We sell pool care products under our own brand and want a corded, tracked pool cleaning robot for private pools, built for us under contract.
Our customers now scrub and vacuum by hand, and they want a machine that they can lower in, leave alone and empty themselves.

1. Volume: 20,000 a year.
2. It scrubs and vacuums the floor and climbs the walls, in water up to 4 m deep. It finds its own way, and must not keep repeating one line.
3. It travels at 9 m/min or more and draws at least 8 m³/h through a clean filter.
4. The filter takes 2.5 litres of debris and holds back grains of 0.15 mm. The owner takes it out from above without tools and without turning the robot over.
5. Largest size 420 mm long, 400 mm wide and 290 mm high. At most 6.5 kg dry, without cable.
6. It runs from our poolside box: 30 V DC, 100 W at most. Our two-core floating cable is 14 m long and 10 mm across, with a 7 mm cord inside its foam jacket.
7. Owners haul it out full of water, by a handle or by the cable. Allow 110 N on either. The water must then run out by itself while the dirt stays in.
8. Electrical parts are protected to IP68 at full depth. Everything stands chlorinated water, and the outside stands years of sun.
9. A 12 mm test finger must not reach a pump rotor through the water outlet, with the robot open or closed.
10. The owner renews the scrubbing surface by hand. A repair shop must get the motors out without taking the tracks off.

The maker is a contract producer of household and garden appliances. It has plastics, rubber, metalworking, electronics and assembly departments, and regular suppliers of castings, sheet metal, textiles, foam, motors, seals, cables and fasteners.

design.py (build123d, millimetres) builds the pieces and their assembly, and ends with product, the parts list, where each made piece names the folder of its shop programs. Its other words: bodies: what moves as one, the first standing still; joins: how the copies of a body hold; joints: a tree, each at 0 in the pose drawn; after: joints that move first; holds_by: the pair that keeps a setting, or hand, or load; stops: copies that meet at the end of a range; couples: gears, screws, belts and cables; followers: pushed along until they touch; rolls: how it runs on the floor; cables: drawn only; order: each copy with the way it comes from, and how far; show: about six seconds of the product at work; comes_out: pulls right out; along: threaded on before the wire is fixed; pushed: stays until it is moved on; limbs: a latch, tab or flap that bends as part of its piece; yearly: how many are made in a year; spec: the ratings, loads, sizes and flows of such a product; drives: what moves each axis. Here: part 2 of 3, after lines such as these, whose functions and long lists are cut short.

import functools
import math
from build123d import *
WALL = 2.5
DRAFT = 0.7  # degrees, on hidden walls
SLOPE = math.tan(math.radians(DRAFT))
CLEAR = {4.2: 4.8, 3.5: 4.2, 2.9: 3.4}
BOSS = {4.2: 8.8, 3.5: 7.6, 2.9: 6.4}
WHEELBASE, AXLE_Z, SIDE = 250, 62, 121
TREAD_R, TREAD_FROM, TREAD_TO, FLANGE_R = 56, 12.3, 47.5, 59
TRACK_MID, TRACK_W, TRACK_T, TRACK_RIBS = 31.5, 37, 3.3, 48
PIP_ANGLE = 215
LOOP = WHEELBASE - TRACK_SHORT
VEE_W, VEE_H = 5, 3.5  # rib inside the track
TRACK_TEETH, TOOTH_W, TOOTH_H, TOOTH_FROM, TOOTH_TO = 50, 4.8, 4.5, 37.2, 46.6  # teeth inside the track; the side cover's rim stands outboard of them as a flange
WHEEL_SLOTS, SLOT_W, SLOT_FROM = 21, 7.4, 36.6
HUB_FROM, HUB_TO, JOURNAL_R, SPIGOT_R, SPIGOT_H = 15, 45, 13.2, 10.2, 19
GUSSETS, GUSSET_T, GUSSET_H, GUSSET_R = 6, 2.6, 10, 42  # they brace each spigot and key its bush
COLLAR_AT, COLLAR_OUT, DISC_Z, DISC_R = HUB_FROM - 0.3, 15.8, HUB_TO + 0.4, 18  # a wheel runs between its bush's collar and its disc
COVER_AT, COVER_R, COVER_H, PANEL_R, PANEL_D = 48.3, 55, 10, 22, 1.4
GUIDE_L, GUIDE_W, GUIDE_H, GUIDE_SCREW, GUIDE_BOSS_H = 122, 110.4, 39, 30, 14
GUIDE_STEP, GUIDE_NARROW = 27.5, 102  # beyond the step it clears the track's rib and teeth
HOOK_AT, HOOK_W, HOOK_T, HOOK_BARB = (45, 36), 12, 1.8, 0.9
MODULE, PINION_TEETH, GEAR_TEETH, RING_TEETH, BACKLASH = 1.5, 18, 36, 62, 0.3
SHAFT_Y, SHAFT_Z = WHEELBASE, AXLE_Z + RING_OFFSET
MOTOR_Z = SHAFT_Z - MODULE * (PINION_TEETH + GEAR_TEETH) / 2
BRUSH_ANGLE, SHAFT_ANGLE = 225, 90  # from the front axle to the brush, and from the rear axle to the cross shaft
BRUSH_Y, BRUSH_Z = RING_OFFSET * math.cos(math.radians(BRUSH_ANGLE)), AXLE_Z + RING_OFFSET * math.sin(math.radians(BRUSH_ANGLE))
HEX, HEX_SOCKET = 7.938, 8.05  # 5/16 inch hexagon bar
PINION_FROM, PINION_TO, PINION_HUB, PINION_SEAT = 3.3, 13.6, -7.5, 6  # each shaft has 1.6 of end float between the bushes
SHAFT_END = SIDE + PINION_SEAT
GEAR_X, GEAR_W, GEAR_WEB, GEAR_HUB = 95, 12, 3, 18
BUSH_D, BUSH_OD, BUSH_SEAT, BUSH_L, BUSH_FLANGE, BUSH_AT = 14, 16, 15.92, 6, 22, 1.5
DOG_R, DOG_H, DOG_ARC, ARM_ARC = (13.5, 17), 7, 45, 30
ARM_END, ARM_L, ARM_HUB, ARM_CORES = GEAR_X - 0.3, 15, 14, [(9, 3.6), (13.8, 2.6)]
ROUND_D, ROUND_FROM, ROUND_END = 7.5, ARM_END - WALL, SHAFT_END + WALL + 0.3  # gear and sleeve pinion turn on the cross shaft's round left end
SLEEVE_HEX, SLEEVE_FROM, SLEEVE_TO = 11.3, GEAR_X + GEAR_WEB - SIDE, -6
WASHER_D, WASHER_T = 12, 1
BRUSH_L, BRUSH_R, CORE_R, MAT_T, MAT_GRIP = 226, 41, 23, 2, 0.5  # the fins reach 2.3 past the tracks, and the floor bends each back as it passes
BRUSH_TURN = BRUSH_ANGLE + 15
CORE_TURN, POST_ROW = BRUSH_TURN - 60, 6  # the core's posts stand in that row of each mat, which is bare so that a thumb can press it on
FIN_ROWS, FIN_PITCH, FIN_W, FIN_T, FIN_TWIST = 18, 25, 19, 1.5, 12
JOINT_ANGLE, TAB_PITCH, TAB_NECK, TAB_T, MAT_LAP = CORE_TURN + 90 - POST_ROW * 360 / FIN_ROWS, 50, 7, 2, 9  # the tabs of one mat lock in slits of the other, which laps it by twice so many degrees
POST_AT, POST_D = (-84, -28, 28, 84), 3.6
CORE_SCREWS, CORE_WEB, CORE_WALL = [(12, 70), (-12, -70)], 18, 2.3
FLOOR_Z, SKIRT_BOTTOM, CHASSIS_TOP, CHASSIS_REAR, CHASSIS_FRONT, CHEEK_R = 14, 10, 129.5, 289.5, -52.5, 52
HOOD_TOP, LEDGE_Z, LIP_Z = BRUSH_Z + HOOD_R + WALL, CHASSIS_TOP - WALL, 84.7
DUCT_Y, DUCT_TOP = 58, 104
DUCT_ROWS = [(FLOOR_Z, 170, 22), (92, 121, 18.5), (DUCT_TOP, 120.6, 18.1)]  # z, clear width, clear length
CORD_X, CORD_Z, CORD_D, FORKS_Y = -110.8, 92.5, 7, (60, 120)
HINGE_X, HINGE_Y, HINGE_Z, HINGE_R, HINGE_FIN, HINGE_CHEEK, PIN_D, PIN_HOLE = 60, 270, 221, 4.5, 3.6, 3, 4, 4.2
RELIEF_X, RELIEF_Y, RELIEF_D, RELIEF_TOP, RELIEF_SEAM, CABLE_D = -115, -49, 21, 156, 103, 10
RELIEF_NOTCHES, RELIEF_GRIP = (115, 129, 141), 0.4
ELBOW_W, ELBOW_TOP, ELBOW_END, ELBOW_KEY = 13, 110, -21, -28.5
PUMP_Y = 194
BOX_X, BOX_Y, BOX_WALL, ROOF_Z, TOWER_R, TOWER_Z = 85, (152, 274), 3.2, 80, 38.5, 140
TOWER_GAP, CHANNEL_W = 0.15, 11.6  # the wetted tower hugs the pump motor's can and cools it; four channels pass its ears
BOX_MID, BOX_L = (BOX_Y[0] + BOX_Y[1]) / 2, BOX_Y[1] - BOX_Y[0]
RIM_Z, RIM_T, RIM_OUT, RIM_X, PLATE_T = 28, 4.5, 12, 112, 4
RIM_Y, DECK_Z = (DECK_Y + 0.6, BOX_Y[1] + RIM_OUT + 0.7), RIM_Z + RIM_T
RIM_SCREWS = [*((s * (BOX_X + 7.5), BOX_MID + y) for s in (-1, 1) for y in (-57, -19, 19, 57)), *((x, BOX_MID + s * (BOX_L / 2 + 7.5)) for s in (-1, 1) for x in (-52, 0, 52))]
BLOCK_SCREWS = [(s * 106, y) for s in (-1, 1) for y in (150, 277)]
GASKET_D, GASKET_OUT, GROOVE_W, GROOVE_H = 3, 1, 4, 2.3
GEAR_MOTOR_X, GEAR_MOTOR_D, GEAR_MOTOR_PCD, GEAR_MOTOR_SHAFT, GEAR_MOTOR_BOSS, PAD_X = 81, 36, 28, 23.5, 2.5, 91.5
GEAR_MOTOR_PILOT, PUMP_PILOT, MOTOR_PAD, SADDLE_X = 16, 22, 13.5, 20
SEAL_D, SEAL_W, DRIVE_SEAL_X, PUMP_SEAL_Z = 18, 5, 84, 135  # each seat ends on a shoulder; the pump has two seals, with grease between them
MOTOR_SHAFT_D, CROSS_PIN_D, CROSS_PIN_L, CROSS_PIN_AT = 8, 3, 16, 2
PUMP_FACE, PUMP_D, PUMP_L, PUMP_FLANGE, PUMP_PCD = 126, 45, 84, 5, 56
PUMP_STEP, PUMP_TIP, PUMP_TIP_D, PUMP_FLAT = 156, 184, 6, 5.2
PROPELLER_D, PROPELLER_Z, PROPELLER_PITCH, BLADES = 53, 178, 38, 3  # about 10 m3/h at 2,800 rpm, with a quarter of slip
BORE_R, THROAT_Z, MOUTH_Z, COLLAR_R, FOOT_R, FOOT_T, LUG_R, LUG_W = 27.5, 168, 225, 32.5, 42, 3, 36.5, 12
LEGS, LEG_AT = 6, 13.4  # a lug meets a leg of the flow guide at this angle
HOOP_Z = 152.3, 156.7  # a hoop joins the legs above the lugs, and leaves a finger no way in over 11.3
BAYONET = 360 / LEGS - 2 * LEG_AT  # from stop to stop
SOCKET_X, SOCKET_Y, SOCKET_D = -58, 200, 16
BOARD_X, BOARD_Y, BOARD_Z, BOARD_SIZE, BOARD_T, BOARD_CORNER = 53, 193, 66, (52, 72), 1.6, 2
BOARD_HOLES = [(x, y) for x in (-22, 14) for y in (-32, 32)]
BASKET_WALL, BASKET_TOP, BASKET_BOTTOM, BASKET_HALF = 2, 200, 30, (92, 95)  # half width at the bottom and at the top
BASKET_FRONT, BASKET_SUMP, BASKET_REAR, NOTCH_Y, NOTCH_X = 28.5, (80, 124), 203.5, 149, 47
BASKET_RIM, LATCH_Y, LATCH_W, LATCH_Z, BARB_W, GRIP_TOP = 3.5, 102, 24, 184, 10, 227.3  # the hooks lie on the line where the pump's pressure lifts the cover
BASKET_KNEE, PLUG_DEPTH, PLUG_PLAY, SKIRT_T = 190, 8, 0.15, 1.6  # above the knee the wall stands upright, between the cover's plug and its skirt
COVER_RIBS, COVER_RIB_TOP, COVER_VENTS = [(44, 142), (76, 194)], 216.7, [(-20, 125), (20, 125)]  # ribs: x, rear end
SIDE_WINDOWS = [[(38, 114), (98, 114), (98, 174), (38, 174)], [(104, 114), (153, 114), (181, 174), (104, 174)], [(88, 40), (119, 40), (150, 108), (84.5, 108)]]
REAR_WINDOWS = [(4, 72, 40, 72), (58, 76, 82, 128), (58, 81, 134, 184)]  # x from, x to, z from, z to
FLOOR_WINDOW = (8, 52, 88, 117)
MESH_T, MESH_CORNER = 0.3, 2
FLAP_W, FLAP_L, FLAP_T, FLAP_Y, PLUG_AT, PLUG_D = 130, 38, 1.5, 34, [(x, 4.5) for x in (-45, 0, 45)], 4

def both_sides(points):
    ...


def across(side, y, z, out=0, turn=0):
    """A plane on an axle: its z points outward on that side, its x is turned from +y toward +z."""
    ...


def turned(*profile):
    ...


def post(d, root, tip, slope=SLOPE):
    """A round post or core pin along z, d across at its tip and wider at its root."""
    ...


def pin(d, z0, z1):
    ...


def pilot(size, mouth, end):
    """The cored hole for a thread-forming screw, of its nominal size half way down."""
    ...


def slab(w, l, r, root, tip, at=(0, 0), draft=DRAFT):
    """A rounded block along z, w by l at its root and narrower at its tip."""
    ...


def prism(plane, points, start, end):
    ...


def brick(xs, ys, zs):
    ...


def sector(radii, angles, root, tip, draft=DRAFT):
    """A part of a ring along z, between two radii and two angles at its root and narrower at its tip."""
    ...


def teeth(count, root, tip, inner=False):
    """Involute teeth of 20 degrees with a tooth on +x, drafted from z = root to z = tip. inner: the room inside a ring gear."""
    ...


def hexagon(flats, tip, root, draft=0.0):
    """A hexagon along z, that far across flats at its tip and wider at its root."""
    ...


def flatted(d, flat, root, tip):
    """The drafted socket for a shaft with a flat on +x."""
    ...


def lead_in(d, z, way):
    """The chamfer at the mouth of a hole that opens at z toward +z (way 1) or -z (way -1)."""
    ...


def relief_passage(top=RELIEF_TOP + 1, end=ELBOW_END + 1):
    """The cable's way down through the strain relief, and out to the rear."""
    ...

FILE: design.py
@functools.cache
def make_strain_relief():
    r = RELIEF_D / 2
    with BuildPart() as relief:
        with BuildSketch(Plane.XZ):
            with BuildLine():
                foot = ThreePointArc((4, HOOD_TOP), (8.3, HOOD_TOP + 5), (r, RELIEF_SEAM - 6))
                Polyline(foot @ 1, (r, RELIEF_SEAM - 0.5), (r - 0.8, RELIEF_SEAM - 0.5), (r - 0.8, RELIEF_SEAM + 0.5), (r, RELIEF_SEAM + 0.5), (r - 1.2, RELIEF_TOP - 0.8), (r - 2, RELIEF_TOP), (0, RELIEF_TOP), (0, HOOD_TOP), foot @ 0)
            make_face()
        revolve(axis=Axis.Z)
        with Locations(*((0, s * r, z) for s in (-1, 1) for z in RELIEF_NOTCHES)):  # notches let it bend
            Box(RELIEF_D, 8, 3.2, mode=Mode.SUBTRACT)
    with BuildPart() as whole:
        add(Pos(RELIEF_X, RELIEF_Y) * relief.part)
        add(brick((CORD_X - ELBOW_W / 2, CORD_X + ELBOW_W / 2), (RELIEF_Y + 3, ELBOW_END), (HOOD_TOP, ELBOW_TOP)))
        with Locations(*((CORD_X + s * ELBOW_W / 2, ELBOW_KEY, RELIEF_SEAM - 8) for s in (-1, 1))):
            Box(3, 3, 36, mode=Mode.SUBTRACT)  # keyways for the chassis' ribs
        add(across(-1, 0, AXLE_Z, SIDE) * pin(2 * FLANGE_R + 2.4, 0.5, 20), mode=Mode.SUBTRACT)  # clears the wheel
        add(relief_passage(), mode=Mode.SUBTRACT)
    return whole.part


# ---- running gear

def wheel_slots():
    return [Rot(0, 0, k * 360 / WHEEL_SLOTS) * slab(7, SLOT_W, 0, TREAD_TO + 1, SLOT_FROM, (TREAD_R - 1.1, 0)) for k in range(WHEEL_SLOTS)]


@functools.cache
def make_wheel():
    web, ring = HUB_FROM + 2.8, MODULE * (RING_TEETH / 2 + 1.25) + 2.4
    bore, groove = JOURNAL_R + 0.25, (TRACK_MID - VEE_W / 2 - 0.5, TRACK_MID + VEE_W / 2 + 0.5)
    floor, land = TREAD_R - VEE_H - 0.2, groove[0] - WALL
    with BuildPart() as wheel:
        add(turned((bore + 0.6, HUB_FROM), (bore, HUB_FROM + 0.6), (bore - 0.3, HUB_TO), (15.7, HUB_TO), (16.1, web), (floor - WALL, web), (floor - WALL + 0.25, SLOT_FROM), (52.4, SLOT_FROM), (52.6, TREAD_TO),
                   (TREAD_R - 1, TREAD_TO), (TREAD_R, TREAD_TO - 1.5), (TREAD_R, groove[1]), (floor, groove[1] - 0.4), (floor, groove[0] + 0.4), (TREAD_R, groove[0]),
                   (TREAD_R, land), (floor, land - 0.3), (floor, web + 0.3), (TREAD_R, web), (TREAD_R, TREAD_FROM), (FLANGE_R, TREAD_FROM),
                   (FLANGE_R - 0.2, 2.7), (FLANGE_R - 1.2, 1.5), (FLANGE_R - 2.5, 1.5), (FLANGE_R - 2.7, TREAD_FROM - WALL), (53.3, TREAD_FROM - WALL), (53.2, HUB_FROM), (ring + 0.15, HUB_FROM), (ring, 2.5), (40, 2.5), (40, HUB_FROM)))
        add(teeth(RING_TEETH, 2, HUB_FROM, inner=True), mode=Mode.SUBTRACT)
        with PolarLocations(0, 6, 30):  # spokes and drain holes
            add(slab(36, 2, 0, web - 0.5, SLOT_FROM - 1, (33, 0)))
        with PolarLocations(31, 6):
            add(pin(18, HUB_FROM - 1, web + 1), mode=Mode.SUBTRACT)
        add(wheel_slots(), mode=Mode.SUBTRACT)
    return wheel.part


@functools.cache
def make_wheel_bush():
    collar, end = COLLAR_AT, HUB_TO + 0.2
    with BuildPart() as bush:
        add(turned((SPIGOT_R + 0.7, 0), (JOURNAL_R - 0.15, 0), (JOURNAL_R, collar - WALL), (COLLAR_OUT, collar - WALL), (COLLAR_OUT, collar), (JOURNAL_R, collar), (JOURNAL_R - 0.3, end - 0.6), (JOURNAL_R - 0.8, end),
                   (SPIGOT_R + 0.25, end), (SPIGOT_R - 0.05, SPIGOT_H), (SPIGOT_R + 0.15, 0.6)))
        with PolarLocations(0, GUSSETS):  # keyways
            add(slab(10, GUSSET_T + 0.4, 0, -1, GUSSET_H + 0.4, (SPIGOT_R + 1, 0)), mode=Mode.SUBTRACT)
    return bush.part


@functools.cache
def make_retaining_disc():
    with BuildPart() as disc:
        add(turned((CLEAR[4.2] / 2, SPIGOT_H), (SPIGOT_R - 0.9, SPIGOT_H), (SPIGOT_R - 0.2, SPIGOT_H + 0.7), (SPIGOT_R + 0.1, DISC_Z), (DISC_R, DISC_Z), (DISC_R, DISC_Z + 2.2), (8, DISC_Z + 2.2), (7.6, SPIGOT_H + WALL), (CLEAR[4.2] / 2, SPIGOT_H + WALL)))
    return disc.part


def round_track(count, r, start):
    """Even places on the track at radius r, with y outward; the first lies that many pitches from the front end."""
    pitch = 2 * (LOOP + math.pi * r) / count
    for k in range(count // 2):
        run = (k + start) * pitch - math.pi * r / 2
        bend = math.degrees(min(run, 0) / r + max(run - LOOP, 0) / r)
        place = Pos(min(max(run, 0), LOOP) - LOOP / 2, 0) * Rot(0, 0, -bend) * Pos(0, r)
        yield from ((k, place), (k, Rot(0, 0, 180) * place))


@functools.cache
def make_track():
    """Lies in its own xy plane, x along the robot, round both axles. It has its free length, so its ends lie in the wheels by what it is stretched.
    It is moulded as it runs, not as a round loop"""
    r = TREAD_R + TRACK_T
    with BuildPart() as rib:
        with BuildSketch():
            Polygon((-2.6, -0.5), (2.6, -0.5), (1.3, AXLE_Z - r), (-1.3, AXLE_Z - r), align=None)
        extrude(amount=TRACK_W / 2 - 1.5, both=True)
        chamfer(rib.edges().filter_by(Axis.X).group_by(Axis.Y)[-1], 1.8)
    root = -TRACK_T / 2
    tooth = prism(Plane.XY, both_sides([(TOOTH_W / 2 + 0.1, root + 0.5), (TOOTH_W / 2 - 0.6, root - TOOTH_H)]), TOOTH_FROM - TRACK_MID, TOOTH_TO - TRACK_MID)
    with BuildPart() as track:
        with BuildSketch():
            SlotCenterToCenter(LOOP, 2 * r)
            SlotCenterToCenter(LOOP, 2 * TREAD_R, mode=Mode.SUBTRACT)
        extrude(amount=TRACK_W / 2, both=True)
        with BuildSketch():
            SlotCenterToCenter(LOOP, 2 * TREAD_R + 1)
            SlotCenterToCenter(LOOP, 2 * (TREAD_R - VEE_H), mode=Mode.SUBTRACT)
        extrude(amount=VEE_W / 2 - 0.2, both=True)
        add([place * Pos(0, 0, 1.5 * (-1) ** k) * rib.part for k, place in round_track(TRACK_RIBS, r, 0.5)])  # ribs run alternately to the inner and the outer edge
        add([place * tooth for _, place in round_track(TRACK_TEETH, r + root, 0)])
        add(Pos(-LOOP / 2, 0, 4) * Rot(0, 0, PIP_ANGLE) * Rot(0, 90, 0) * post(3, r - 1, r + 1.5, 0.2))  # moulding pip
    return track.part


def guide_body(inset):
    with BuildPart() as body:
        add(slab(GUIDE_L - 2 * inset, GUIDE_W - 2 * inset, 9 - inset, 0.2 - inset, GUIDE_STEP - inset))
        add(slab(GUIDE_L - 4 - 2 * inset, GUIDE_NARROW - 2 * inset, 7 - inset, 10, GUIDE_H - inset))
    return body.part


def guide_vents(grow=0.0):
    """Notches in both runs of the rim let air and water out."""
    return [slab(12 + 2 * grow, 10, 0, -1, 4 + grow, (x, s * (GUIDE_W / 2 - 4)), 5) for x in (-GUIDE_SCREW, GUIDE_SCREW) for s in (-1, 1)]


@functools.cache
def make_track_guide():
    """Backs both runs of the track and carries the side cover."""
    with BuildPart() as guide:
        add(guide_body(0))
        fillet(guide.edges().group_by(Axis.Z)[-1], 2)
        add([guide_body(WALL), *guide_vents()], mode=Mode.SUBTRACT)
        with Locations((-GUIDE_SCREW, 0), (GUIDE_SCREW, 0)):
            add(post(13.6, GUIDE_H - 1, GUIDE_BOSS_H - 3))
            add([post(9.6, GUIDE_H + 1, GUIDE_BOSS_H + WALL), post(9.2, GUIDE_BOSS_H - 4, GUIDE_BOSS_H), pin(CLEAR[4.2], 0, GUIDE_H)], mode=Mode.SUBTRACT)
        with GridLocations(2 * HOOK_AT[0], 2 * HOOK_AT[1] - 4, 2, 2):
            add(brick((-HOOK_W / 2 - 0.6, HOOK_W / 2 + 0.6), (-2.1, 2.1), (GUIDE_H - 4, GUIDE_H + 1)), mode=Mode.SUBTRACT)
    return guide.part


def cover_body(inset, bottom=0.0):
    """The side cover's crowned skin with its sunken panel, or a surface that far inside it."""
    r, h = COVER_R - inset, COVER_H - inset
    with BuildSketch(Plane.YZ) as section:
        with BuildLine():
            rim = Line((r + 0.05 * (1 - bottom), bottom), (r, 1.8 - 0.4 * inset))
            shoulder = TangentArc(rim @ 1, (r - 6 + 0.6 * inset, h - 2.2), tangent=(-0.15, 1))
            crown = SagittaArc(shoulder @ 1, (PANEL_R + 0.6 + 0.9 * inset, h), -0.5)
            Polyline(crown @ 1, (PANEL_R + 0.9 * inset, h - PANEL_D), (0, h - PANEL_D), (0, bottom), rim @ 0)
        make_face()
    with BuildPart() as body:
        at_axle = Pos(-WHEELBASE / 2, 0) * section.sketch.face()
        revolve(at_axle, Axis((-WHEELBASE / 2, 0, 0), (0, 0, 1)), 180)
        extrude(at_axle, amount=WHEELBASE, dir=(1, 0, 0))
        add(body.part.rotate(Axis.Z, 180))
    return body.part


COVER_STANDS = GUIDE_H - COVER_AT
BARB_Z = COVER_STANDS - WALL - 0.1


@functools.cache
def make_side_cover():
    y, inner = HOOK_AT[1], COVER_H - 2.2
    with BuildPart() as hook:  # its barb has a narrow ledge and a ramp beyond it, so that the cover can be prised off
        add(prism(Plane.YZ, [(y - HOOK_T - 0.2, inner - 0.3), (y - HOOK_T + 0.1, BARB_Z - 4), (y - 0.7, BARB_Z - 4), (y + HOOK_BARB, BARB_Z - 1.2), (y + HOOK_BARB, BARB_Z - 0.4), (y + 0.5, BARB_Z), (y, BARB_Z), (y, -0.3), (y + HOOK_BARB, -0.3), (y + HOOK_BARB + 0.1, inner - 0.3)], -10, 10))
        add(slab(HOOK_W, 20, 0, inner, BARB_Z - 5, (0, y)), mode=Mode.INTERSECT)
    with BuildPart() as cover:
        add(cover_body(0))
        add(cover_body(2.3, -1), mode=Mode.SUBTRACT)
        add([Rot(0, 0, turn) * Pos(s * HOOK_AT[0], 0) * hook.part for turn in (0, 180) for s in (-1, 1)])
        add([slab(GUIDE_L - 14, 1.6, 0, inner + 0.3, COVER_STANDS, (0, s * 27)) for s in (-1, 1)])  # ribs stand on the track guide
        with Locations((-WHEELBASE / 2, 0), (WHEELBASE / 2, 0)):  # pegs enter the retaining discs
            add(turned((5.9, inner - 0.5), (7.45, inner - 0.5), (7.3, -5.2), (6.9, -6), (6.05, -6)))
    return cover.part


def journal(end):
    """The hub that runs in a shaft bush."""
    return turned((0, end), (BUSH_D / 2 - 0.7, end), (BUSH_D / 2 - 0.27, end + 0.6), (BUSH_D / 2 - 0.15, PINION_FROM), (0, PINION_FROM))


def pinion_recess():
    top = PINION_SEAT + WALL
    return turned((0, top), (6.4, top), (6.5, PINION_SEAT), (9, PINION_SEAT), (9.2, PINION_TO + 1), (0, PINION_TO + 1))


def hub_socket():
    return [hexagon(HEX_SOCKET, PINION_SEAT, PINION_HUB - 1, 0.55), pin(4.5, 0, PINION_TO), lead_in(8.8, PINION_HUB, -1)]


@functools.cache
def make_pinion():
    with BuildPart() as pinion:  # its hub is the journal
        add([teeth(PINION_TEETH, PINION_FROM, PINION_TO), journal(PINION_HUB)])
        add(pinion_recess(), mode=Mode.SUBTRACT)
        add(hub_socket(), mode=Mode.SUBTRACT)
    return pinion.part


@functools.cache
def make_brush_journal():
    """Carries the brush's right end, clear of the wheel's ring."""
    top, flange = PINION_SEAT + WALL, PINION_FROM + WALL
    with BuildPart() as hub:
        add([journal(PINION_HUB), turned((0, PINION_FROM), (10, PINION_FROM), (9.9, flange), (6.5, flange), (6.4, top), (0, top))])
        add(hub_socket(), mode=Mode.SUBTRACT)
    return hub.part


@functools.cache
def make_sleeve_pinion():
    """The left rear pinion: it is free on the cross shaft, and its hexagon lies in the shaft gear.."""
    with BuildPart() as pinion:
        add([teeth(PINION_TEETH, PINION_FROM, PINION_TO), journal(SLEEVE_TO)])
        with BuildPart(mode=Mode.ADD):
            add(hexagon(SLEEVE_HEX, SLEEVE_FROM, SLEEVE_TO + 0.6, 0.55))
            add(turned((0, SLEEVE_FROM), (SLEEVE_HEX / 2 - 0.4, SLEEVE_FROM), (SLEEVE_HEX / 2 + 1.6, SLEEVE_FROM + 2), (SLEEVE_HEX / 2 + 1.6, 0), (0, 0)), mode=Mode.INTERSECT)
        add(pinion_recess(), mode=Mode.SUBTRACT)
        add([post(ROUND_D + 0.2, SLEEVE_FROM - 1, PINION_SEAT, 0.8 * SLOPE), pin(ROUND_D + 0.2, 0, PINION_TO)], mode=Mode.SUBTRACT)
    return pinion.part


MOTOR_SEAT = GEAR_MOTOR_X + GEAR_MOTOR_SHAFT - GEAR_X
PIN_SLOT = CROSS_PIN_AT + CROSS_PIN_D / 2 + 0.3


@functools.cache
def make_motor_pinion():
    """Its teeth are drafted against those of the shaft gear, so the flanks bear over their width. A cross pin drives it, at 15 MPa in a jam.."""
    with BuildPart() as recess:
        add(turned((6.7, 3), (9, 3), (9.2, GEAR_W + 1), (6.55, GEAR_W + 1)))
        add(slab(30, CROSS_PIN_D + 4.4, 0, 0, PIN_SLOT + WALL), mode=Mode.SUBTRACT)
    with BuildPart() as pinion:
        add(teeth(PINION_TEETH, GEAR_W, 0))
        add(recess.part, mode=Mode.SUBTRACT)
        add([post(MOTOR_SHAFT_D + 0.05, -1, MOTOR_SEAT, 0.8 * SLOPE), pin(3.4, 0, GEAR_W + 1), lead_in(MOTOR_SHAFT_D + 0.15, 0, -1)], mode=Mode.SUBTRACT)
        add(slab(CROSS_PIN_L + 0.8, CROSS_PIN_D + 0.15, 0, -1, PIN_SLOT), mode=Mode.SUBTRACT)
    return pinion.part


@functools.cache
def make_shaft_gear():
    rim, end = MODULE * (GEAR_TEETH / 2 - 1.25) - 3, SIDE + SLEEVE_TO - 0.3 - GEAR_X
    with BuildPart() as gear:
        add(teeth(GEAR_TEETH, 0, GEAR_W))
        add(turned((0, GEAR_WEB), (rim, GEAR_WEB), (rim + 0.15, GEAR_W + 1), (0, GEAR_W + 1)), mode=Mode.SUBTRACT)
        add(post(GEAR_HUB, 1, end))
        with PolarLocations(0, 6):
            add(slab(rim - 4.5, 2, 0, 2, GEAR_W - 2, (rim / 2 + 3.2, 0)))
        add(sector(DOG_R, (-DOG_ARC, 0), 0, -DOG_H))  # the dog that takes the cross shaft along
        add([hexagon(SLEEVE_HEX + 0.1, GEAR_WEB, end + 1, 0.55), pin(ROUND_D + 0.2, -1, end), lead_in(SLEEVE_HEX + 1, end, 1)], mode=Mode.SUBTRACT)
    return gear.part


@functools.cache
def make_steering_arm():
    """Sits on the cross shaft's hexagon, against its shoulder."""
    neck, middle = DOG_R[0] - 0.8, Rot(0, 0, ARM_ARC / 2)
    flank = Vector(neck, 0).rotate(Axis.Z, ARM_ARC / 2)
    with BuildPart() as arm:
        with BuildSketch(Plane.XY.offset(-DOG_H)):
            Circle(ARM_HUB / 2)
            with Locations(middle):
                Polygon((2, -6.6), (flank.X, -flank.Y), (flank.X, flank.Y), (2, 6.6), align=None)
        extrude(amount=DOG_H, taper=DRAFT)
        add([sector((neck - 2, DOG_R[1] + 0.3), (0, ARM_ARC), -DOG_H, 0), post(ARM_HUB - 0.3, -DOG_H, -ARM_L)])
        add([middle * Pos(r, 0) * post(d, -DOG_H - 1, -2) for r, d in ARM_CORES], mode=Mode.SUBTRACT)  # cored out
        add([hexagon(HEX_SOCKET, -WALL, -ARM_L - 1, 0.55), pin(ROUND_D + 0.2, -ARM_L, 1), lead_in(8.8, -ARM_L, -1)], mode=Mode.SUBTRACT)
    return arm.part


SHAFT_THREAD, SHAFT_DRILLED = 11, 15


def tapped_end(end):
    return turned((0, end - SHAFT_DRILLED - 1), (1.65, end - SHAFT_DRILLED), (1.65, end - SHAFT_THREAD), (2, end - SHAFT_THREAD), (2, end - 0.3), (2.3, end), (0, end))


def hexagon_end():
    """Half of a hexagon shaft, chamfered and tapped."""
    with BuildPart() as half:
        add(hexagon(HEX, 0, SHAFT_END))
        add(turned((0, -1), (6, -1), (6, SHAFT_END - 2.5), (3.5, SHAFT_END), (0, SHAFT_END)), mode=Mode.INTERSECT)
        add(tapped_end(SHAFT_END), mode=Mode.SUBTRACT)
    return half.part


@functools.cache
def make_brush_shaft():
    with BuildPart() as shaft:  # the same at both ends
        add(hexagon_end())
        mirror(about=Plane.XY)
    return shaft.part


@functools.cache
def make_cross_shaft():
    """Drives the right rear wheel."""
    r = ROUND_D / 2
    with BuildPart() as shaft:
        add([hexagon_end().mirror(Plane.XY), hexagon(HEX, 0, ROUND_FROM), turned((0, 0), (r, 0), (r, ROUND_END - 0.4), (r - 0.4, ROUND_END), (0, ROUND_END))])
        add(tapped_end(ROUND_END), mode=Mode.SUBTRACT)
    return shaft.part


# ---- brush

def core_windows(grow=0.0):
    """The core is open from end to end on both sides of its webs: it floods and drains at once."""
    return [slab(BRUSH_L + 80, 20, 0, -1, CORE_R, (0, s * (CORE_WEB / 2 + 10 - grow))) for s in (-1, 1)]


@functools.cache
def make_brush_core_half():
    """Half of the core, along x and open toward -z."""
    half = BRUSH_L / 2
    axis = across(1, 0, 0)
    with BuildPart() as room:
        add(axis * pin(2 * (CORE_R - CORE_WALL), -half - 1, half + 1))
        add(Part() + [slab(w, 60, 0, -1, CORE_R, (x, 0)) for x, w in ((-75.6, 69.6), (0, 77), (75.6, 69.6))] + core_windows(), mode=Mode.INTERSECT)
    with BuildPart() as core:
        add(axis * pin(2 * CORE_R, -half, half))
        add(slab(BRUSH_L, 60, 0, 0, CORE_R + 1), mode=Mode.INTERSECT)
        add(room.part, mode=Mode.SUBTRACT)
        with BuildPart(mode=Mode.ADD):
            add([Pos(x, y) * post(BOSS[3.5], CORE_R, 0) for y, x in CORE_SCREWS] + [Pos(-x, y) * post(11, CORE_R, 0) for y, x in CORE_SCREWS])
            add(axis * pin(2 * CORE_R - 2, -half, half), mode=Mode.INTERSECT)
        for y, x in CORE_SCREWS:
            add([Pos(x, y) * pilot(3.5, -1, 16), Pos(-x, y) * post(7.2, CORE_R, 3), Pos(-x, y) * pin(CLEAR[3.5], -1, 4)], mode=Mode.SUBTRACT)
        add(axis * hexagon(HEX_SOCKET + 0.1, -half - 1, half + 1), mode=Mode.SUBTRACT)
        with Locations(*((x, 0) for x in POST_AT)):
            add(post(POST_D - 0.4, CORE_R - 1, CORE_R + MAT_T + 0.5, 0.06))
    return core.part


@functools.cache
def make_brush_mat():
    """One of two equal mats, along z: tabs on +x, and on -x a flap with slits for the other's tabs. The owner unbuttons them and peels them off the core in place.
    The second joint lies behind the brush. It is moulded curved as it lies, not flat"""
    half, skin, rows = BRUSH_L / 2, CORE_R + MAT_T, FIN_ROWS // 2
    root, flap = skin - 0.5, skin + MAT_T
    fin = [(root, -FIN_T / 2 - 0.2), (BRUSH_R, -FIN_T / 2 + 0.15), (BRUSH_R, FIN_T / 2 - 0.15), (root, FIN_T / 2 + 0.2)]
    fins = []
    for row in (*range(1, POST_ROW), *range(POST_ROW + 1, rows)):
        for k in range(-4, 5 + row % 2):
            middle = (k - row % 2 / 2) * FIN_PITCH
            low, high = max(middle - FIN_W / 2, -half), min(middle + FIN_W / 2, half)
            twist = FIN_TWIST * (-1) ** k if row in (1, rows - 1) and high - low == FIN_W else 0  # the fins beside the tabs stand askew
            fins.append(Rot(0, 0, row * 360 / FIN_ROWS) * Pos(0, 0, middle) * Rot(twist, 0, 0) * prism(Plane.XY, fin, low - middle, high - middle))
    neck = TAB_NECK / 2
    tab = prism(Plane.XZ, [(root, -neck), (flap, -neck), (flap, -TAB_NECK), (BRUSH_R - 1, -4.5), (BRUSH_R - 1, 4.5), (flap, TAB_NECK), (flap, neck), (root, neck)], -TAB_T / 2, TAB_T / 2)
    skewed = prism(Plane.XY, [(0.5 - BRUSH_R, -FIN_T / 2), (-skin - 0.8, -FIN_T / 2), (-skin - 0.8, FIN_T / 2), (0.5 - BRUSH_R, FIN_T / 2)], -8, 8)
    tabs = [(0, 0, k * TAB_PITCH) for k in range(-2, 3)]
    fins += [Pos(0, 0, (k + 0.5) * TAB_PITCH + s * 8.5) * Rot(s * 22, 0, 0) * skewed for k in range(-2, 2) for s in (-1, 1)]
    with BuildPart() as mat:
        add(sector((CORE_R - MAT_GRIP, skin), (-MAT_LAP, 179 - MAT_LAP), -half, half, 0))
        add(sector((skin, flap), (174 - MAT_LAP, 180 + MAT_LAP), -half, half, 0))
        add(fins)
        with Locations(*tabs):
            add(tab)
            add(brick((-flap - 1, -root), (-TAB_T / 2 - 0.1, TAB_T / 2 + 0.1), (-neck - 0.1, neck + 0.1)), mode=Mode.SUBTRACT)
        add([Pos(0, 0, z) * Rot(0, 0, POST_ROW * 360 / FIN_ROWS) * Rot(0, 90, 0) * pin(POST_D, 0, CORE_R + 3) for z in POST_AT], mode=Mode.SUBTRACT)
    return mat.part


# ---- motor block and pump

def rim_outline(grow, root, tip):
    return slab(2 * (BOX_X + grow), BOX_L + 2 * grow, 2 + grow, root, tip, (0, BOX_MID))


def gasket_line():
    with BuildSketch() as line:
        RectangleRounded(2 * (BOX_X + GASKET_OUT), BOX_L + 2 * GASKET_OUT, 7)
    return line.face()


def tower(grow, root, tip):
    """The room for the pump motor, or a surface that far outside it: close round the can, with a channel for each ear."""
    wider = 2 * (grow + SLOPE * (tip - root))
    with BuildPart() as body:
        with Locations((0, PUMP_Y)):
            add(post(PUMP_D + 2 * (TOWER_GAP + grow), root, tip, 0.8 * SLOPE))
            add([Rot(0, 0, turn) * slab(2 * (TOWER_R - BOX_WALL) + wider, CHANNEL_W + wider, 3 + grow, root, tip) for turn in (0, 90)])
    return body.part


def dry_room(grow=0.0):
    """The room inside the motor housing."""
    inner = BOX_WALL - grow
    with BuildPart() as room:
        add(slab(2 * (BOX_X - inner), BOX_L - 2 * inner, 2.5 + grow, RIM_Z - 0.5, ROOF_Z - inner, (0, BOX_MID)))
        add(tower(grow, ROOF_Z - 10, TOWER_Z - 3 + grow))
    return room.part


def board_screws():
    return [(BOARD_X - x, BOARD_Y + y) for x, y in BOARD_HOLES]


@functools.cache
def make_motor_housing():
    rim, ceiling, motor = DECK_Z, TOWER_Z - 3, across(1, SHAFT_Y, MOTOR_Z)
    with BuildPart() as housing:
        add(slab(2 * BOX_X, BOX_L, 5.7, RIM_Z, ROOF_Z, (0, BOX_MID)))
        fillet(housing.edges().group_by(Axis.Z)[-1], 2)
        add(tower(BOX_WALL, ROOF_Z - 2, TOWER_Z))
        add(slab(2 * RIM_X, RIM_Y[1] - RIM_Y[0], 6, RIM_Z, rim, (0, sum(RIM_Y) / 2)))  # the rim lies under the chassis' deck
        with Locations(*RIM_SCREWS):
            add(post(BOSS[3.5], rim - 1, RIM_Z + 13))
        add(dry_room(), mode=Mode.SUBTRACT)
        with BuildSketch(Plane.XY.offset(RIM_Z)):  # gasket groove
            with Locations((0, BOX_MID)):
                add(offset(gasket_line(), GROOVE_W / 2, mode=Mode.PRIVATE))
                add(offset(gasket_line(), -GROOVE_W / 2, mode=Mode.PRIVATE), mode=Mode.SUBTRACT)
        extrude(amount=GROOVE_H, mode=Mode.SUBTRACT)
        with Locations(*RIM_SCREWS):
            add(pilot(3.5, RIM_Z - 1, RIM_Z + 14), mode=Mode.SUBTRACT)
        with Locations(*BLOCK_SCREWS):
            add(pin(CLEAR[4.2], RIM_Z - 1, rim + 1), mode=Mode.SUBTRACT)
        with Locations((0, PUMP_Y)):  # pump motor's seat, seal bore and the flow guide's bayonet
            web, mouth = PUMP_SEAL_Z - WALL, PUMP_SEAL_Z + 2 * SEAL_W + 1
            add(turned((PUMP_PILOT / 2 + 0.15, PUMP_FACE), (13.5, PUMP_FACE), (13.7, ceiling + 1), (0, ceiling + 1), (0, web), (PUMP_PILOT / 2 + 0.05, web)))
            with PolarLocations(PUMP_PCD / 2, 4):
                add(post(BOSS[3.5], ceiling + 1, PUMP_FACE))
                add(pilot(3.5, PUMP_FACE - 1, ceiling + 1.2), mode=Mode.SUBTRACT)
            add(post(SEAL_D + 6, TOWER_Z - 1, mouth))
            add([pin(SEAL_D, PUMP_SEAL_Z, mouth + 1), lead_in(SEAL_D, mouth, 1), pin(12, web - 1, TOWER_Z)], mode=Mode.SUBTRACT)
            with PolarLocations(0, 4):  # an arc on each channel centres the flow guide
                add(sector((COLLAR_R - 2.6, COLLAR_R), (-13, 13), TOWER_Z - 1, TOWER_Z + 6.5))
        with BuildPart(mode=Mode.ADD):
            add(Pos(0, PUMP_Y) * turned((COLLAR_R - 1, TOWER_Z + FOOT_T + 0.2), (LUG_R, TOWER_Z + FOOT_T + 0.2), (LUG_R - 0.1, TOWER_Z + 6.2), (COLLAR_R - 1, TOWER_Z + 6.2)))
            add(brick((-50, 50), (PUMP_Y - LUG_W / 2, PUMP_Y + LUG_W / 2), (TOWER_Z, TOWER_Z + 10)), mode=Mode.INTERSECT)
        add(brick((GEAR_MOTOR_X, BOX_X - 2), (SHAFT_Y - MOTOR_PAD, SHAFT_Y + MOTOR_PAD), (MOTOR_Z - MOTOR_PAD, ROOF_Z - 2)))  # gear motor's pad, seal bore and screws
        screws_at = [motor * Rot(0, 0, a) * Pos(GEAR_MOTOR_PCD / 2, 0) for a in range(45, 360, 90)]
        add([motor * post(SEAL_D + 5.4, BOX_X - 2, PAD_X), *(at * post(7.6, BOX_X - 2, PAD_X) for at in screws_at)])
        add([motor * shape for shape in (pin(GEAR_MOTOR_PILOT + 0.1, GEAR_MOTOR_X - 1, GEAR_X), pin(SEAL_D, DRIVE_SEAL_X, GEAR_X), lead_in(SEAL_D, PAD_X, 1))], mode=Mode.SUBTRACT)
        add([at * pin(3.3, GEAR_MOTOR_X - 1, GEAR_X) for at in screws_at], mode=Mode.SUBTRACT)
        with BuildPart(mode=Mode.ADD):  # a saddle over the gear motor's tail takes the pinion's overhung load off those screws
            add(slab(2.6, GEAR_MOTOR_D + 7, 0, ROOF_Z - 2, MOTOR_Z + 2, (SADDLE_X, SHAFT_Y + 0.5)))
            add(motor * pin(GEAR_MOTOR_D + 0.1, 0, GEAR_MOTOR_X), mode=Mode.SUBTRACT)
        with Locations((SOCKET_X, SOCKET_Y)):
            add(pin(SOCKET_D + 0.2, ROOF_Z - 5, ROOF_Z + 1), mode=Mode.SUBTRACT)
        with Locations(*board_screws()):
            add(post(BOSS[2.9], ROOF_Z - 2, BOARD_Z))
            add(pilot(2.9, BOARD_Z - 1, ROOF_Z - 3), mode=Mode.SUBTRACT)
    return housing.part

@functools.cache
def make_housing_cover():
    under, foot, bay = RIM_Z - PLATE_T, FLOOR_Z + 1, (2 * BOX_X + 3) / 5
    w, l = 2 * (BOX_X - BOX_WALL) - 0.6, BOX_L - 2 * BOX_WALL - 0.6
    with BuildPart() as cover:
        add(rim_outline(RIM_OUT, RIM_Z, under))
        add([slab(w, l, 3, RIM_Z - 1, RIM_Z + 3, (0, BOX_MID), 2), rim_outline(2.6, under + 1, foot)])  # locating lip above, ribbed frame below
        add(slab(w - 4.4, l - 4.4, 1.5, RIM_Z + 4, RIM_Z, (0, BOX_MID), 2), mode=Mode.SUBTRACT)
        with GridLocations(bay, 0, 5, 1):
            add(slab(bay - 2, BOX_L + 1, 2.5, foot - 1, under, (0, BOX_MID)), mode=Mode.SUBTRACT)
            add(slab(8, BOX_L + 10, 0, foot - 1, under, (0, BOX_MID)), mode=Mode.SUBTRACT)  # air leaves each bay at its ends
        with Locations(*RIM_SCREWS):
            add(pin(CLEAR[3.5], under - 1, RIM_Z + 1), mode=Mode.SUBTRACT)
    return cover.part


@functools.cache
def make_housing_gasket():
    line = gasket_line().outer_wire()
    with BuildPart() as gasket:
        with BuildSketch(Plane(origin=line @ 0, z_dir=line % 0)):
            Circle(GASKET_D / 2)
        sweep(path=line)
    return gasket.part


BLADE_SWEEP = 88


def blade(r0, r1, below, above, sweep=BLADE_SWEEP):
    """A piece of a left-handed screw surface: turned anticlockwise from above, it lifts the water, and the swirl keeps the bayonet shut."""
    with BuildPart() as body:
        for k in range(7):
            turn = (k / 6 - 0.5) * sweep
            z, thin = PROPELLER_Z - PROPELLER_PITCH * turn / 360, 1 - 0.45 * (k / 3 - 1) ** 2
            with BuildSketch(Plane.XZ.rotated((0, 0, turn))):
                Polygon((r0, z - below * thin), (r1, z - below * thin), (r1, z + above * thin), (r0, z + above * thin), align=None)
        loft()
    return body.part


@functools.cache
def make_propeller():
    top = PUMP_TIP + WALL
    with BuildPart() as propeller:
        add(turned((0, PUMP_STEP + 0.3), (5.6, PUMP_STEP + 0.3), (5.9, PROPELLER_Z), (5.75, top - 1), (4.8, top), (0, top)))
        with PolarLocations(0, BLADES):
            add(blade(5, PROPELLER_D / 2, 1.2, 1.2))
        add([flatted(PUMP_TIP_D + 0.1, PUMP_FLAT + 0.1, PUMP_STEP, PUMP_TIP), pin(3.4, PUMP_STEP, top + 1), lead_in(PUMP_TIP_D + 0.1, PUMP_STEP + 0.3, -1)], mode=Mode.SUBTRACT)
    return propeller.part


def detent_reliefs(grow=0.0):
    """Under each detent the flow guide's foot is a bridge that can spring."""
    return [Rot(0, 0, turn) * prism(Plane.XY, [(0, 0), *(tuple(Vector(60, 0).rotate(Axis.Z, a))[:2] for a in (-9 - grow, 43 + grow))], TOWER_Z - 1, TOWER_Z + 0.8 + grow) for turn in (0, 180)]


@functools.cache
def make_flow_guide():
    foot, hole = TOWER_Z + FOOT_T, COLLAR_R + 0.3
    with BuildPart() as legs:
        with PolarLocations(0, LEGS, -LEG_AT):
            add(slab(20, 3.2, 0, foot - 1, THROAT_Z + 18, (34, 0), 0.6))
        add(turned((hole, foot - 1), (FOOT_R - 1, foot - 1), (FOOT_R - 1, foot), (BORE_R + 5, THROAT_Z + 10), (BORE_R + 2.8, THROAT_Z + 17), (BORE_R + 2.8, THROAT_Z), (hole, foot + 4)), mode=Mode.INTERSECT)
    with BuildPart() as guide:
        add(turned((hole + 0.5, TOWER_Z), (FOOT_R, TOWER_Z), (FOOT_R - 0.1, foot), (hole, foot), (hole, TOWER_Z + 0.5)))
        with BuildPart(mode=Mode.SUBTRACT):  # at the open stop the lugs lie over two notches
            add(pin(2 * LUG_R + 0.8, TOWER_Z - 1, foot + 1))
            add([Rot(0, 0, BAYONET + turn) * brick((0, 50), (-LUG_W / 2 - 1.4, LUG_W / 2 + 0.4), (TOWER_Z - 1, foot + 1)) for turn in (0, 180)], mode=Mode.INTERSECT)
        add(detent_reliefs(), mode=Mode.SUBTRACT)
        with PolarLocations(LUG_R - 1.6, 2, 13):  # detents behind the lugs
            add(turned((0, foot - 0.5), (1.5, foot - 0.5), (1.5, foot), (0.4, foot + 0.6), (0, foot + 0.6)))
        add(turned((BORE_R + 1, THROAT_Z), (BORE_R + 3.6, THROAT_Z), (BORE_R + 2.9, MOUTH_Z), (BORE_R - 0.4, MOUTH_Z), (BORE_R + 0.2, THROAT_Z + 2)))
        add(legs.part)
        add(turned((BORE_R + 3.8, HOOP_Z[0]), (hole - 0.1, HOOP_Z[0]), (hole - 0.2, HOOP_Z[1]), (BORE_R + 3.7, HOOP_Z[1])))  # it lies between bell and foot as seen from above, so the mould needs no slides
        with PolarLocations(0, 10):  # vanes take the swirl out of the jet, and keep fingers from the propeller
            add(slab(BORE_R - 4.2, 2, 0, MOUTH_Z, PUMP_TIP + 9, (BORE_R / 2 + 3.4, 0)))
        add(post(13, MOUTH_Z, PUMP_TIP + 9))
        add(post(8.6, PUMP_TIP + 8, MOUTH_Z + 1), mode=Mode.SUBTRACT)
    return guide.part


@functools.cache
def make_control_board():
    with BuildPart() as board:
        with BuildSketch():
            RectangleRounded(*BOARD_SIZE, BOARD_CORNER)
            with Locations(*BOARD_HOLES):
                Circle(1.6, mode=Mode.SUBTRACT)
        extrude(amount=BOARD_T)
    return board.part


# ---- filter

SIDE_LEAN = (BASKET_HALF[1] - BASKET_HALF[0]) / (BASKET_TOP - BASKET_BOTTOM)
SUMP_LEAN = 4 / (DUCT_TOP - BASKET_BOTTOM)
REAR_LEAN = (BASKET_REAR - BASKET_SUMP[1]) / (BASKET_TOP - BASKET_BOTTOM)


def basket_half(z, inset=0.0):
    return BASKET_HALF[0] + SIDE_LEAN * (z - BASKET_BOTTOM) - inset


def basket_rear(z, inset=0.0):
    return BASKET_SUMP[1] + REAR_LEAN * (z - BASKET_BOTTOM) - inset * math.hypot(1, REAR_LEAN)


def pump_notch(grow):
    with BuildPart() as notch:
        with BuildSketch(Plane.XY.offset(60)) as plan:
            Polygon(*both_sides([(NOTCH_X + 2 + grow, NOTCH_Y - 2.4 - grow), (NOTCH_X + 6 + grow, 240)]), align=None)
            fillet(plan.vertices().group_by(Axis.Y)[0], 12 + grow)
        extrude(amount=170, taper=1)
    return notch.part


def basket_body(inset, top=BASKET_TOP):
    shelf, floor = DUCT_TOP + inset * WALL / BASKET_WALL, BASKET_BOTTOM + inset
    knee = basket_rear(BASKET_KNEE, inset)
    with BuildPart() as body:
        add(prism(Plane.YZ, [(BASKET_FRONT + inset, top), (BASKET_FRONT + 2 + inset, shelf), (BASKET_SUMP[0] - 4 + inset, shelf), (BASKET_SUMP[0] + inset, floor), (basket_rear(floor, inset), floor),
                             (knee, BASKET_KNEE), (knee + SIDE_LEAN * (top - BASKET_KNEE), top)], -110, 110))
        add(prism(Plane.XZ, both_sides([(basket_half(floor - 1, inset), floor - 1), (basket_half(top + 1, inset), top + 1)]), -250, 0), mode=Mode.INTERSECT)
        add(pump_notch(inset), mode=Mode.SUBTRACT)
    return body.part


RIM_HALF, RIM_FRONT, RIM_REAR = BASKET_HALF[1] + BASKET_RIM, BASKET_FRONT - 2.5, basket_rear(BASKET_KNEE) + BASKET_RIM


def filter_rim(root, tip, grow=0.0):
    with BuildPart() as rim:
        add(slab(2 * (RIM_HALF + grow), RIM_REAR - RIM_FRONT + grow, 5, root, tip, (0, (RIM_FRONT + RIM_REAR - grow) / 2)))
        add(pump_notch(0), mode=Mode.SUBTRACT)
    return rim.part


def side_windows(side, out=110):
    return [prism(Plane.YZ, window, *sorted((side * 70, side * out))) for window in SIDE_WINDOWS]


def rear_windows(out=215):
    return [prism(Plane.YZ, [(basket_rear(z0, 4), z0), (out, z0), (out, z1), (basket_rear(z1, 4), z1)], *sorted((s * x0, s * x1))) for s in (-1, 1) for x0, x1, z0, z1 in REAR_WINDOWS]


def mesh_places():
    """The four panels lie in the walls, flush with their inner faces: right, left, rear and floor."""
    skin = BASKET_WALL - MESH_T
    sides = [Plane(origin=(s * basket_half(BASKET_BOTTOM, BASKET_WALL), 0, BASKET_BOTTOM), x_dir=(0, 1, 0), z_dir=(1, 0, -s * SIDE_LEAN)).offset(-MESH_T * (s < 0)).location for s in (-1, 1)]
    return [*sides, Plane(origin=(0, basket_rear(BASKET_BOTTOM, skin), BASKET_BOTTOM), x_dir=(1, 0, 0), z_dir=(0, -1, REAR_LEAN)).location, Pos(0, 0, BASKET_BOTTOM + skin)]


def mesh_panels():
    return [place * mesh_panel(outline) for place, outline in zip(mesh_places(), (SIDE_MESH, SIDE_MESH, REAR_MESH, FLOOR_MESH))]


def rim_notches():
    """The rim is cut back over each lug, so that an opened hook passes up without catching again."""
    return [prism(Plane.XZ, [(s * basket_half(z), z) for z in (LATCH_Z + WALL, BASKET_TOP + 1)] + [(s * 110, z) for z in (BASKET_TOP + 1, LATCH_Z + WALL)], -LATCH_Y - LATCH_W / 2 - 1, -LATCH_Y + LATCH_W / 2 + 1) for s in (-1, 1)]


@functools.cache
def make_basket():
    with BuildPart() as basket:
        add([basket_body(0), filter_rim(BASKET_TOP - WALL, BASKET_TOP)])
        add(rim_notches(), mode=Mode.SUBTRACT)
        add(brick((-RIM_HALF, RIM_HALF), (LATCH_Y - LATCH_W / 2, LATCH_Y + LATCH_W / 2), (LATCH_Z, LATCH_Z + WALL)))  # lugs for the cover's hooks
        add(basket_body(BASKET_WALL, BASKET_TOP + 1), mode=Mode.SUBTRACT)
        w, l = DUCT_ROWS[2][1:]
        add(slab(w + 10.6, l + 10.6, 10, DUCT_TOP + 1, DUCT_TOP - 8, (0, DUCT_Y)))  # collar over the chassis' duct
        add([slab(w + 6.6, l + 6.6, 8.2, DUCT_TOP - 9, DUCT_TOP, (0, DUCT_Y), 2), slab(w, l, 5, DUCT_TOP - 1, DUCT_TOP + 4, (0, DUCT_Y), 0)], mode=Mode.SUBTRACT)
        with Locations(*((x, FLAP_Y + y) for x, y in PLUG_AT)):
            add(pin(PLUG_D + 0.1, DUCT_TOP - 1, DUCT_TOP + 4), mode=Mode.SUBTRACT)
        add([*side_windows(-1), *side_windows(1), *rear_windows()], mode=Mode.SUBTRACT)
        add([brick((s * FLOOR_WINDOW[0], s * FLOOR_WINDOW[1]), FLOOR_WINDOW[2:], (BASKET_BOTTOM - 1, BASKET_BOTTOM + 3)) for s in (-1, 1)], mode=Mode.SUBTRACT)
        add(mesh_panels(), mode=Mode.SUBTRACT)  # the frame is moulded onto them
    return basket.part


def barb_windows(grow=0.0):
    """The ways through the filter cover to the backs of its barbs; they lie outside the basket's wall."""
    x, ends = RIM_HALF - 1.4, (BASKET_TOP + 3, LATCH_Z - 0.1 - grow)
    return [slab(3.8 + 2 * grow, 2 * BARB_W, 0, *ends, (s * x, LATCH_Y)) & slab(9 + 2 * grow, BARB_W + 2.6 + 2 * grow, 0, *ends, (s * (x + 2.7), LATCH_Y), 3.2) for s in (-1, 1)]


@functools.cache
def make_filter_cover():
    top, x = BASKET_TOP + 2.2, RIM_HALF + 0.2
    with BuildPart() as hook:
        add(prism(Plane.XZ, [(x - 2, BASKET_TOP), (x - 0.2, BASKET_TOP), (x, LATCH_Z - 1.8), (x + 0.9, LATCH_Z - 4), (x + 1.8, LATCH_Z - 4), (x + 2.05, BASKET_TOP), (x + 2, top), (x - 2, top)], -150, -70))
        add(slab(250, LATCH_W - 4, 0, top + 1, LATCH_Z - 5, (0, LATCH_Y)), mode=Mode.INTERSECT)
        add(prism(Plane.XZ, [(x + 0.5, LATCH_Z - 0.1), (x - 1.1, LATCH_Z - 0.1), (x - 1.1, LATCH_Z - 0.6), (x + 0.5, LATCH_Z - 3)], -LATCH_Y - BARB_W / 2, -LATCH_Y + BARB_W / 2))
    mouth = lambda inset: basket_body(BASKET_WALL + inset).faces().sort_by(Axis.Z)[-1]
    with BuildPart() as plug:  # a lip all round fits into the basket's mouth, and stays shut when the pressure bows the cover
        extrude(mouth(PLUG_PLAY), amount=PLUG_DEPTH, dir=(0, 0, -1), taper=1.2)
        extrude(mouth(PLUG_PLAY + 1.8), amount=PLUG_DEPTH, dir=(0, 0, -1), taper=-DRAFT, mode=Mode.SUBTRACT)
    with BuildPart() as cover:
        add(filter_rim(BASKET_TOP, top, SKIRT_T + 0.2))
        add([hook.part, hook.part.mirror(Plane.YZ), plug.part])
        add(barb_windows(), mode=Mode.SUBTRACT)
        runs = [(RIM_FRONT + 5, LATCH_Y - LATCH_W / 2 - 2), (LATCH_Y + LATCH_W / 2 + 2, RIM_REAR - 6)]  # a skirt keeps the basket's long walls against the plug
        add([slab(SKIRT_T, y1 - y0, 0, BASKET_TOP, BASKET_TOP - 4, (s * (x + SKIRT_T / 2), (y0 + y1) / 2)) for s in (-1, 1) for y0, y1 in runs])
        add([slab(RIM_HALF - 12, SKIRT_T, 0, BASKET_TOP, BASKET_TOP - 4, (s * (RIM_HALF / 2 + 1), RIM_FRONT - 0.2 - SKIRT_T / 2)) for s in (-1, 1)])  # parted at the basket's gate
        add([slab(2, end - BASKET_FRONT - 3.5, 0, top - 1, COVER_RIB_TOP, (s * at, (end + BASKET_FRONT + 3.5) / 2)) for s in (-1, 1) for at, end in COVER_RIBS])  # their front ends lie just under the shut lid
        with Locations(*COVER_VENTS):
            add(pin(1.5, BASKET_TOP - 1, top + 1), mode=Mode.SUBTRACT)  # the basket's air leaves here
        with BuildPart(mode=Mode.ADD):  # grip: a beam from hook to hook, which the shut lid keeps down
            add(slab(2 * RIM_HALF, 3.6, 0, top - 1, GRIP_TOP + 1, (0, LATCH_Y)))
            with BuildSketch(Plane.XZ.offset(-LATCH_Y)) as grip:
                Polygon(*both_sides([(93, top - 1), (86, GRIP_TOP - 4), (30, GRIP_TOP)]), align=None)
                fillet(grip.vertices().group_by(Axis.Y)[1], 8)
            extrude(amount=3, both=True, mode=Mode.INTERSECT)
            add(finger_hole(LATCH_Y - 3, LATCH_Y + 3), mode=Mode.SUBTRACT)
    return cover.part


def finger_hole(y0, y1):
    with BuildPart() as hole:
        with BuildSketch(Plane.XZ.offset(-y1)):
            with Locations((0, BASKET_TOP + 12)):
                SlotOverall(76, 17)
        extrude(amount=y1 - y0)
    return hole.part


# The mesh panels are woven polyester of 100 microns, a third open; the weave is left out
def up_wall(z, lean):
    return (z - BASKET_BOTTOM) * math.hypot(1, lean)


SIDE_MESH = [(y, up_wall(z, SIDE_LEAN)) for y, z in [(33, 110), (80, 110), (83.5, 35), (122.5, 35), (190, 179), (33, 179)]]
REAR_MESH = both_sides([(x, up_wall(z, REAR_LEAN)) for x, z in [(76, 36), (89, 189), (55, 189), (55, 75)]])[::-1]
FLOOR_MESH = both_sides([(57, 84), (57, 121)])


def mesh_panel(outline):
    with BuildPart() as panel:
        with BuildSketch() as cut:
            Polygon(*outline, align=None)
            fillet(cut.vertices(), MESH_CORNER)
        extrude(amount=MESH_T, dir=(0, 0, 1))
    return panel.part


def make_side_mesh():
    return mesh_panel(SIDE_MESH)


def make_rear_mesh():
    return mesh_panel(REAR_MESH)


def make_floor_mesh():
    return mesh_panel(FLOOR_MESH)


# ---- bought parts

def pan_screw(d, length, head, height, point):
    with BuildPart() as screw:
        add(turned((0, -length), (0.1 * d if point else 0.39 * d, -length), (d / 2, -length + (0.8 if point else 0.12) * d), (d / 2, 0), (head / 2, 0), (head / 2, 0.5 * height), (0.32 * head, height), (0, height)))
        with Locations((0, 0, height)):
            for turn in (0, 90):
                Box(0.55 * head, 0.13 * head, 1.2 * height, rotation=(0, 0, turn), mode=Mode.SUBTRACT)
    return screw.part


def make_lip_seal():
    """Pressure seal for an 8 mm shaft: a short sprung lip toward the water at +z, and a second lip behind it, with grease between."""
    r, h = MOTOR_SHAFT_D / 2, (SEAL_D - MOTOR_SHAFT_D) / 2
    outline = [(0.93, 0), (1, 0.1), (1, 0.9), (0.93, 1), (0.76, 1), (0.72, 0.28), (0.34, 0.28), (0.3, 0.5), (0.42, 0.66), (0.36, 0.95), (0.23, 0.95), (0, 0.72), (0.16, 0.3), (0, 0.08), (0, 0)]
    return turned(*((r + a * h, b * SEAL_W) for a, b in outline))


GEAR_MOTOR_L, GEAR_MOTOR_TAGS, GEAR_MOTOR_HOLES, SHAFT_TAP = 90, 12, 7, 5.4


def make_gear_motor():
    with BuildPart() as motor:
        add(turned((0, -8), (4.1, -8), (4.1, GEAR_MOTOR_BOSS), (GEAR_MOTOR_PILOT / 2, GEAR_MOTOR_BOSS), (GEAR_MOTOR_PILOT / 2, 0), (17.6, 0), (GEAR_MOTOR_D / 2, -0.4), (GEAR_MOTOR_D / 2, -32.5), (17.5, -33), (17.9, -33.5),
                   (17.9, 1 - GEAR_MOTOR_L), (17, -GEAR_MOTOR_L), (5.7, -GEAR_MOTOR_L), (5.7, -GEAR_MOTOR_L - 2), (0, -GEAR_MOTOR_L - 2)))
        with PolarLocations(GEAR_MOTOR_PCD / 2, 4, 45):
            add(pin(3, -GEAR_MOTOR_HOLES, 1), mode=Mode.SUBTRACT)
        with Locations((0, GEAR_MOTOR_TAGS, -GEAR_MOTOR_L - 2.5), (0, -GEAR_MOTOR_TAGS, -GEAR_MOTOR_L - 2.5)):
            Box(3.2, 0.5, 7)  # terminals
    return motor.part


def make_gear_motor_shaft():
    with BuildPart() as shaft:
        add(turned((0, -8), (4, -8), (4, GEAR_MOTOR_SHAFT - 1.5), (3.5, GEAR_MOTOR_SHAFT), (1.5, GEAR_MOTOR_SHAFT), (1.5, GEAR_MOTOR_SHAFT - SHAFT_TAP), (0, GEAR_MOTOR_SHAFT - SHAFT_TAP)))
        add(Pos(0, 0, GEAR_X - GEAR_MOTOR_X + CROSS_PIN_AT) * Rot(0, 90, 0) * pin(CROSS_PIN_D, -5, 5), mode=Mode.SUBTRACT)
    return shaft.part


PUMP_TAGS = 16
PUMP_END = -PUMP_FLANGE - PUMP_L


def make_pump_motor():
    with BuildPart() as motor:
        add(turned((0, -12), (4.1, -12), (4.1, 3), (PUMP_PILOT / 2, 3), (PUMP_PILOT / 2, 0), (PUMP_D / 2, 0), (PUMP_D / 2, PUMP_END + 2), (PUMP_D / 2 - 2, PUMP_END),
                   (9, PUMP_END), (8.5, PUMP_END - 5), (0, PUMP_END - 5)))
        with PolarLocations(PUMP_PCD / 2, 4):
            add(slab(14, 9, 4.4, -PUMP_FLANGE, 0, (-2.5, 0), 0))
            add(pin(CLEAR[3.5], -PUMP_FLANGE - 1, 1), mode=Mode.SUBTRACT)
        with Locations((PUMP_TAGS, 5, PUMP_END - 2), (PUMP_TAGS, -5, PUMP_END - 2)):
            Box(0.8, 4.8, 6)  # terminals
    return motor.part


def make_pump_motor_shaft():
    step, tip = PUMP_STEP - PUMP_FACE, PUMP_TIP - PUMP_FACE
    with BuildPart() as shaft:
        add(turned((0, -12), (4, -12), (4, step - 1.5), (3.4, step), (3, step), (3, tip - 0.3), (2.7, tip), (1.5, tip), (1.5, tip - 10), (0, tip - 10)))
        add(brick((PUMP_FLAT - 3, 5), (-5, 5), (step, tip + 1)), mode=Mode.SUBTRACT)
    return shaft.part


def make_flanged_bush():
    return turned((BUSH_D / 2, 1 - BUSH_L), (BUSH_OD / 2 - 0.4, 1 - BUSH_L), (BUSH_OD / 2, 1.8 - BUSH_L), (BUSH_OD / 2, 0), (BUSH_FLANGE / 2, 0), (BUSH_FLANGE / 2, 1), (BUSH_D / 2 + 0.3, 1), (BUSH_D / 2, 0.7))


SOCKET_FLANGE, SOCKET_H, COUPLING_D, PLUG_H = 3, 12, 14, 40


def make_block_socket():
    """Two-pole panel socket with potted contacts; its flange has a gasket and bears on z = 0."""
    with BuildPart() as socket:
        add([turned((0, -9), (7.3, -9), (SOCKET_D / 2, -8.3), (SOCKET_D / 2, 0), (COUPLING_D / 2, 0), (COUPLING_D / 2, SOCKET_H - 0.5), (6.5, SOCKET_H), (4.5, SOCKET_H), (4.5, 4), (0, 4)), hexagon(21, 0, SOCKET_FLANGE)])
        with GridLocations(0, 4, 1, 2):
            add(pin(2, -13, -8))  # terminals
    return socket.part


def make_cable_plug():
    """With its coupling nut and its gland, closed on the cord; z = 0 is the socket's mouth."""
    return turned((0, -7), (4.1, -7), (4.4, -6.5), (4.4, 0), (COUPLING_D / 2, 0), (COUPLING_D / 2, -8), (9.5, -8), (9.5, 5), (8, 6), (8, 17), (8.8, 17), (8.8, PLUG_H - 15), (6, PLUG_H - SOCKET_H),
                  (CORD_D / 2 + 0.1, PLUG_H - SOCKET_H), (CORD_D / 2 + 0.1, 12), (0, 12))


def make_socket_locknut():
    with BuildPart() as nut:
        add(hexagon(22, -5, 0))
        add(pin(SOCKET_D, -6, 1), mode=Mode.SUBTRACT)
    return nut.part


def make_cross_pin():
    r = CROSS_PIN_D / 2
    return turned((0, 0), (r - 0.3, 0), (r, 0.3), (r, CROSS_PIN_L - 0.3), (r - 0.3, CROSS_PIN_L), (0, CROSS_PIN_L))


def make_shaft_washer():
    return turned((2.15, 0), (WASHER_D / 2, 0), (WASHER_D / 2, WASHER_T), (2.15, WASHER_T))


def make_e_clip(groove, outside, thickness):
    jaw = 0.43 * groove
    with BuildPart() as clip:
        with BuildSketch():
            Circle(outside / 2)
            Circle(groove / 2, mode=Mode.SUBTRACT)
            Polygon((0, -jaw), (groove / 3, -jaw), (0.6 * outside, -outside / 3), (0.6 * outside, outside / 3), (groove / 3, jaw), (0, jaw), align=None, mode=Mode.SUBTRACT)
        extrude(amount=thickness)
    return clip.part


PIN_L, PIN_GRIP, PIN_GROOVE = 13, 11, 3.2


def make_hinge_pin():
    """Clevis pin with a groove for an E-clip; its head bears on z = 0."""
    r, groove = PIN_D / 2, PIN_GROOVE / 2
    return turned((0, -PIN_L), (r - 0.4, -PIN_L), (r, 0.4 - PIN_L), (r, -PIN_GRIP - 0.65), (groove, -PIN_GRIP - 0.65), (groove, -PIN_GRIP), (r, -PIN_GRIP), (r, 0), (3, 0), (3, 0.7), (2.7, 1), (0, 1))


def clocked(mesh, end):
    """The turn of a wheel at which its ring meets the pinion, and a slot meets the tooth at that end of the track."""
    step = 360 / WHEEL_SLOTS
    return min((mesh + k * 360 / RING_TEETH for k in range(RING_TEETH)), key=lambda turn: abs((turn - end + step / 2) % step - step / 2))


SIDES = (-1, 1)
AXLES = [(side, y) for y in (0, WHEELBASE) for side in SIDES]  # front right, front left, rear right, rear left
SHAFT_ENDS = [(side, y, z, turn) for y, z, turn in ((BRUSH_Y, BRUSH_Z, BRUSH_TURN), (SHAFT_Y, SHAFT_Z, SHAFT_ANGLE)) for side in SIDES]  # brush right and left, cross shaft right and left
ROTOR_TURN = SHAFT_ANGLE + 180 / PINION_TEETH
DOWN, FLIP = Rot(180, 0, 0), Rot(0, 180, 0)

if __name__ == "__main__":
    on = lambda *where: across(*where).location
    screw, small_screw, board_screw = pan_screw(4.2, 16, 8, 3.5, True), pan_screw(3.5, 16, 6.6, 2.9, True), pan_screw(2.9, 9.5, 5.5, 2.4, True)
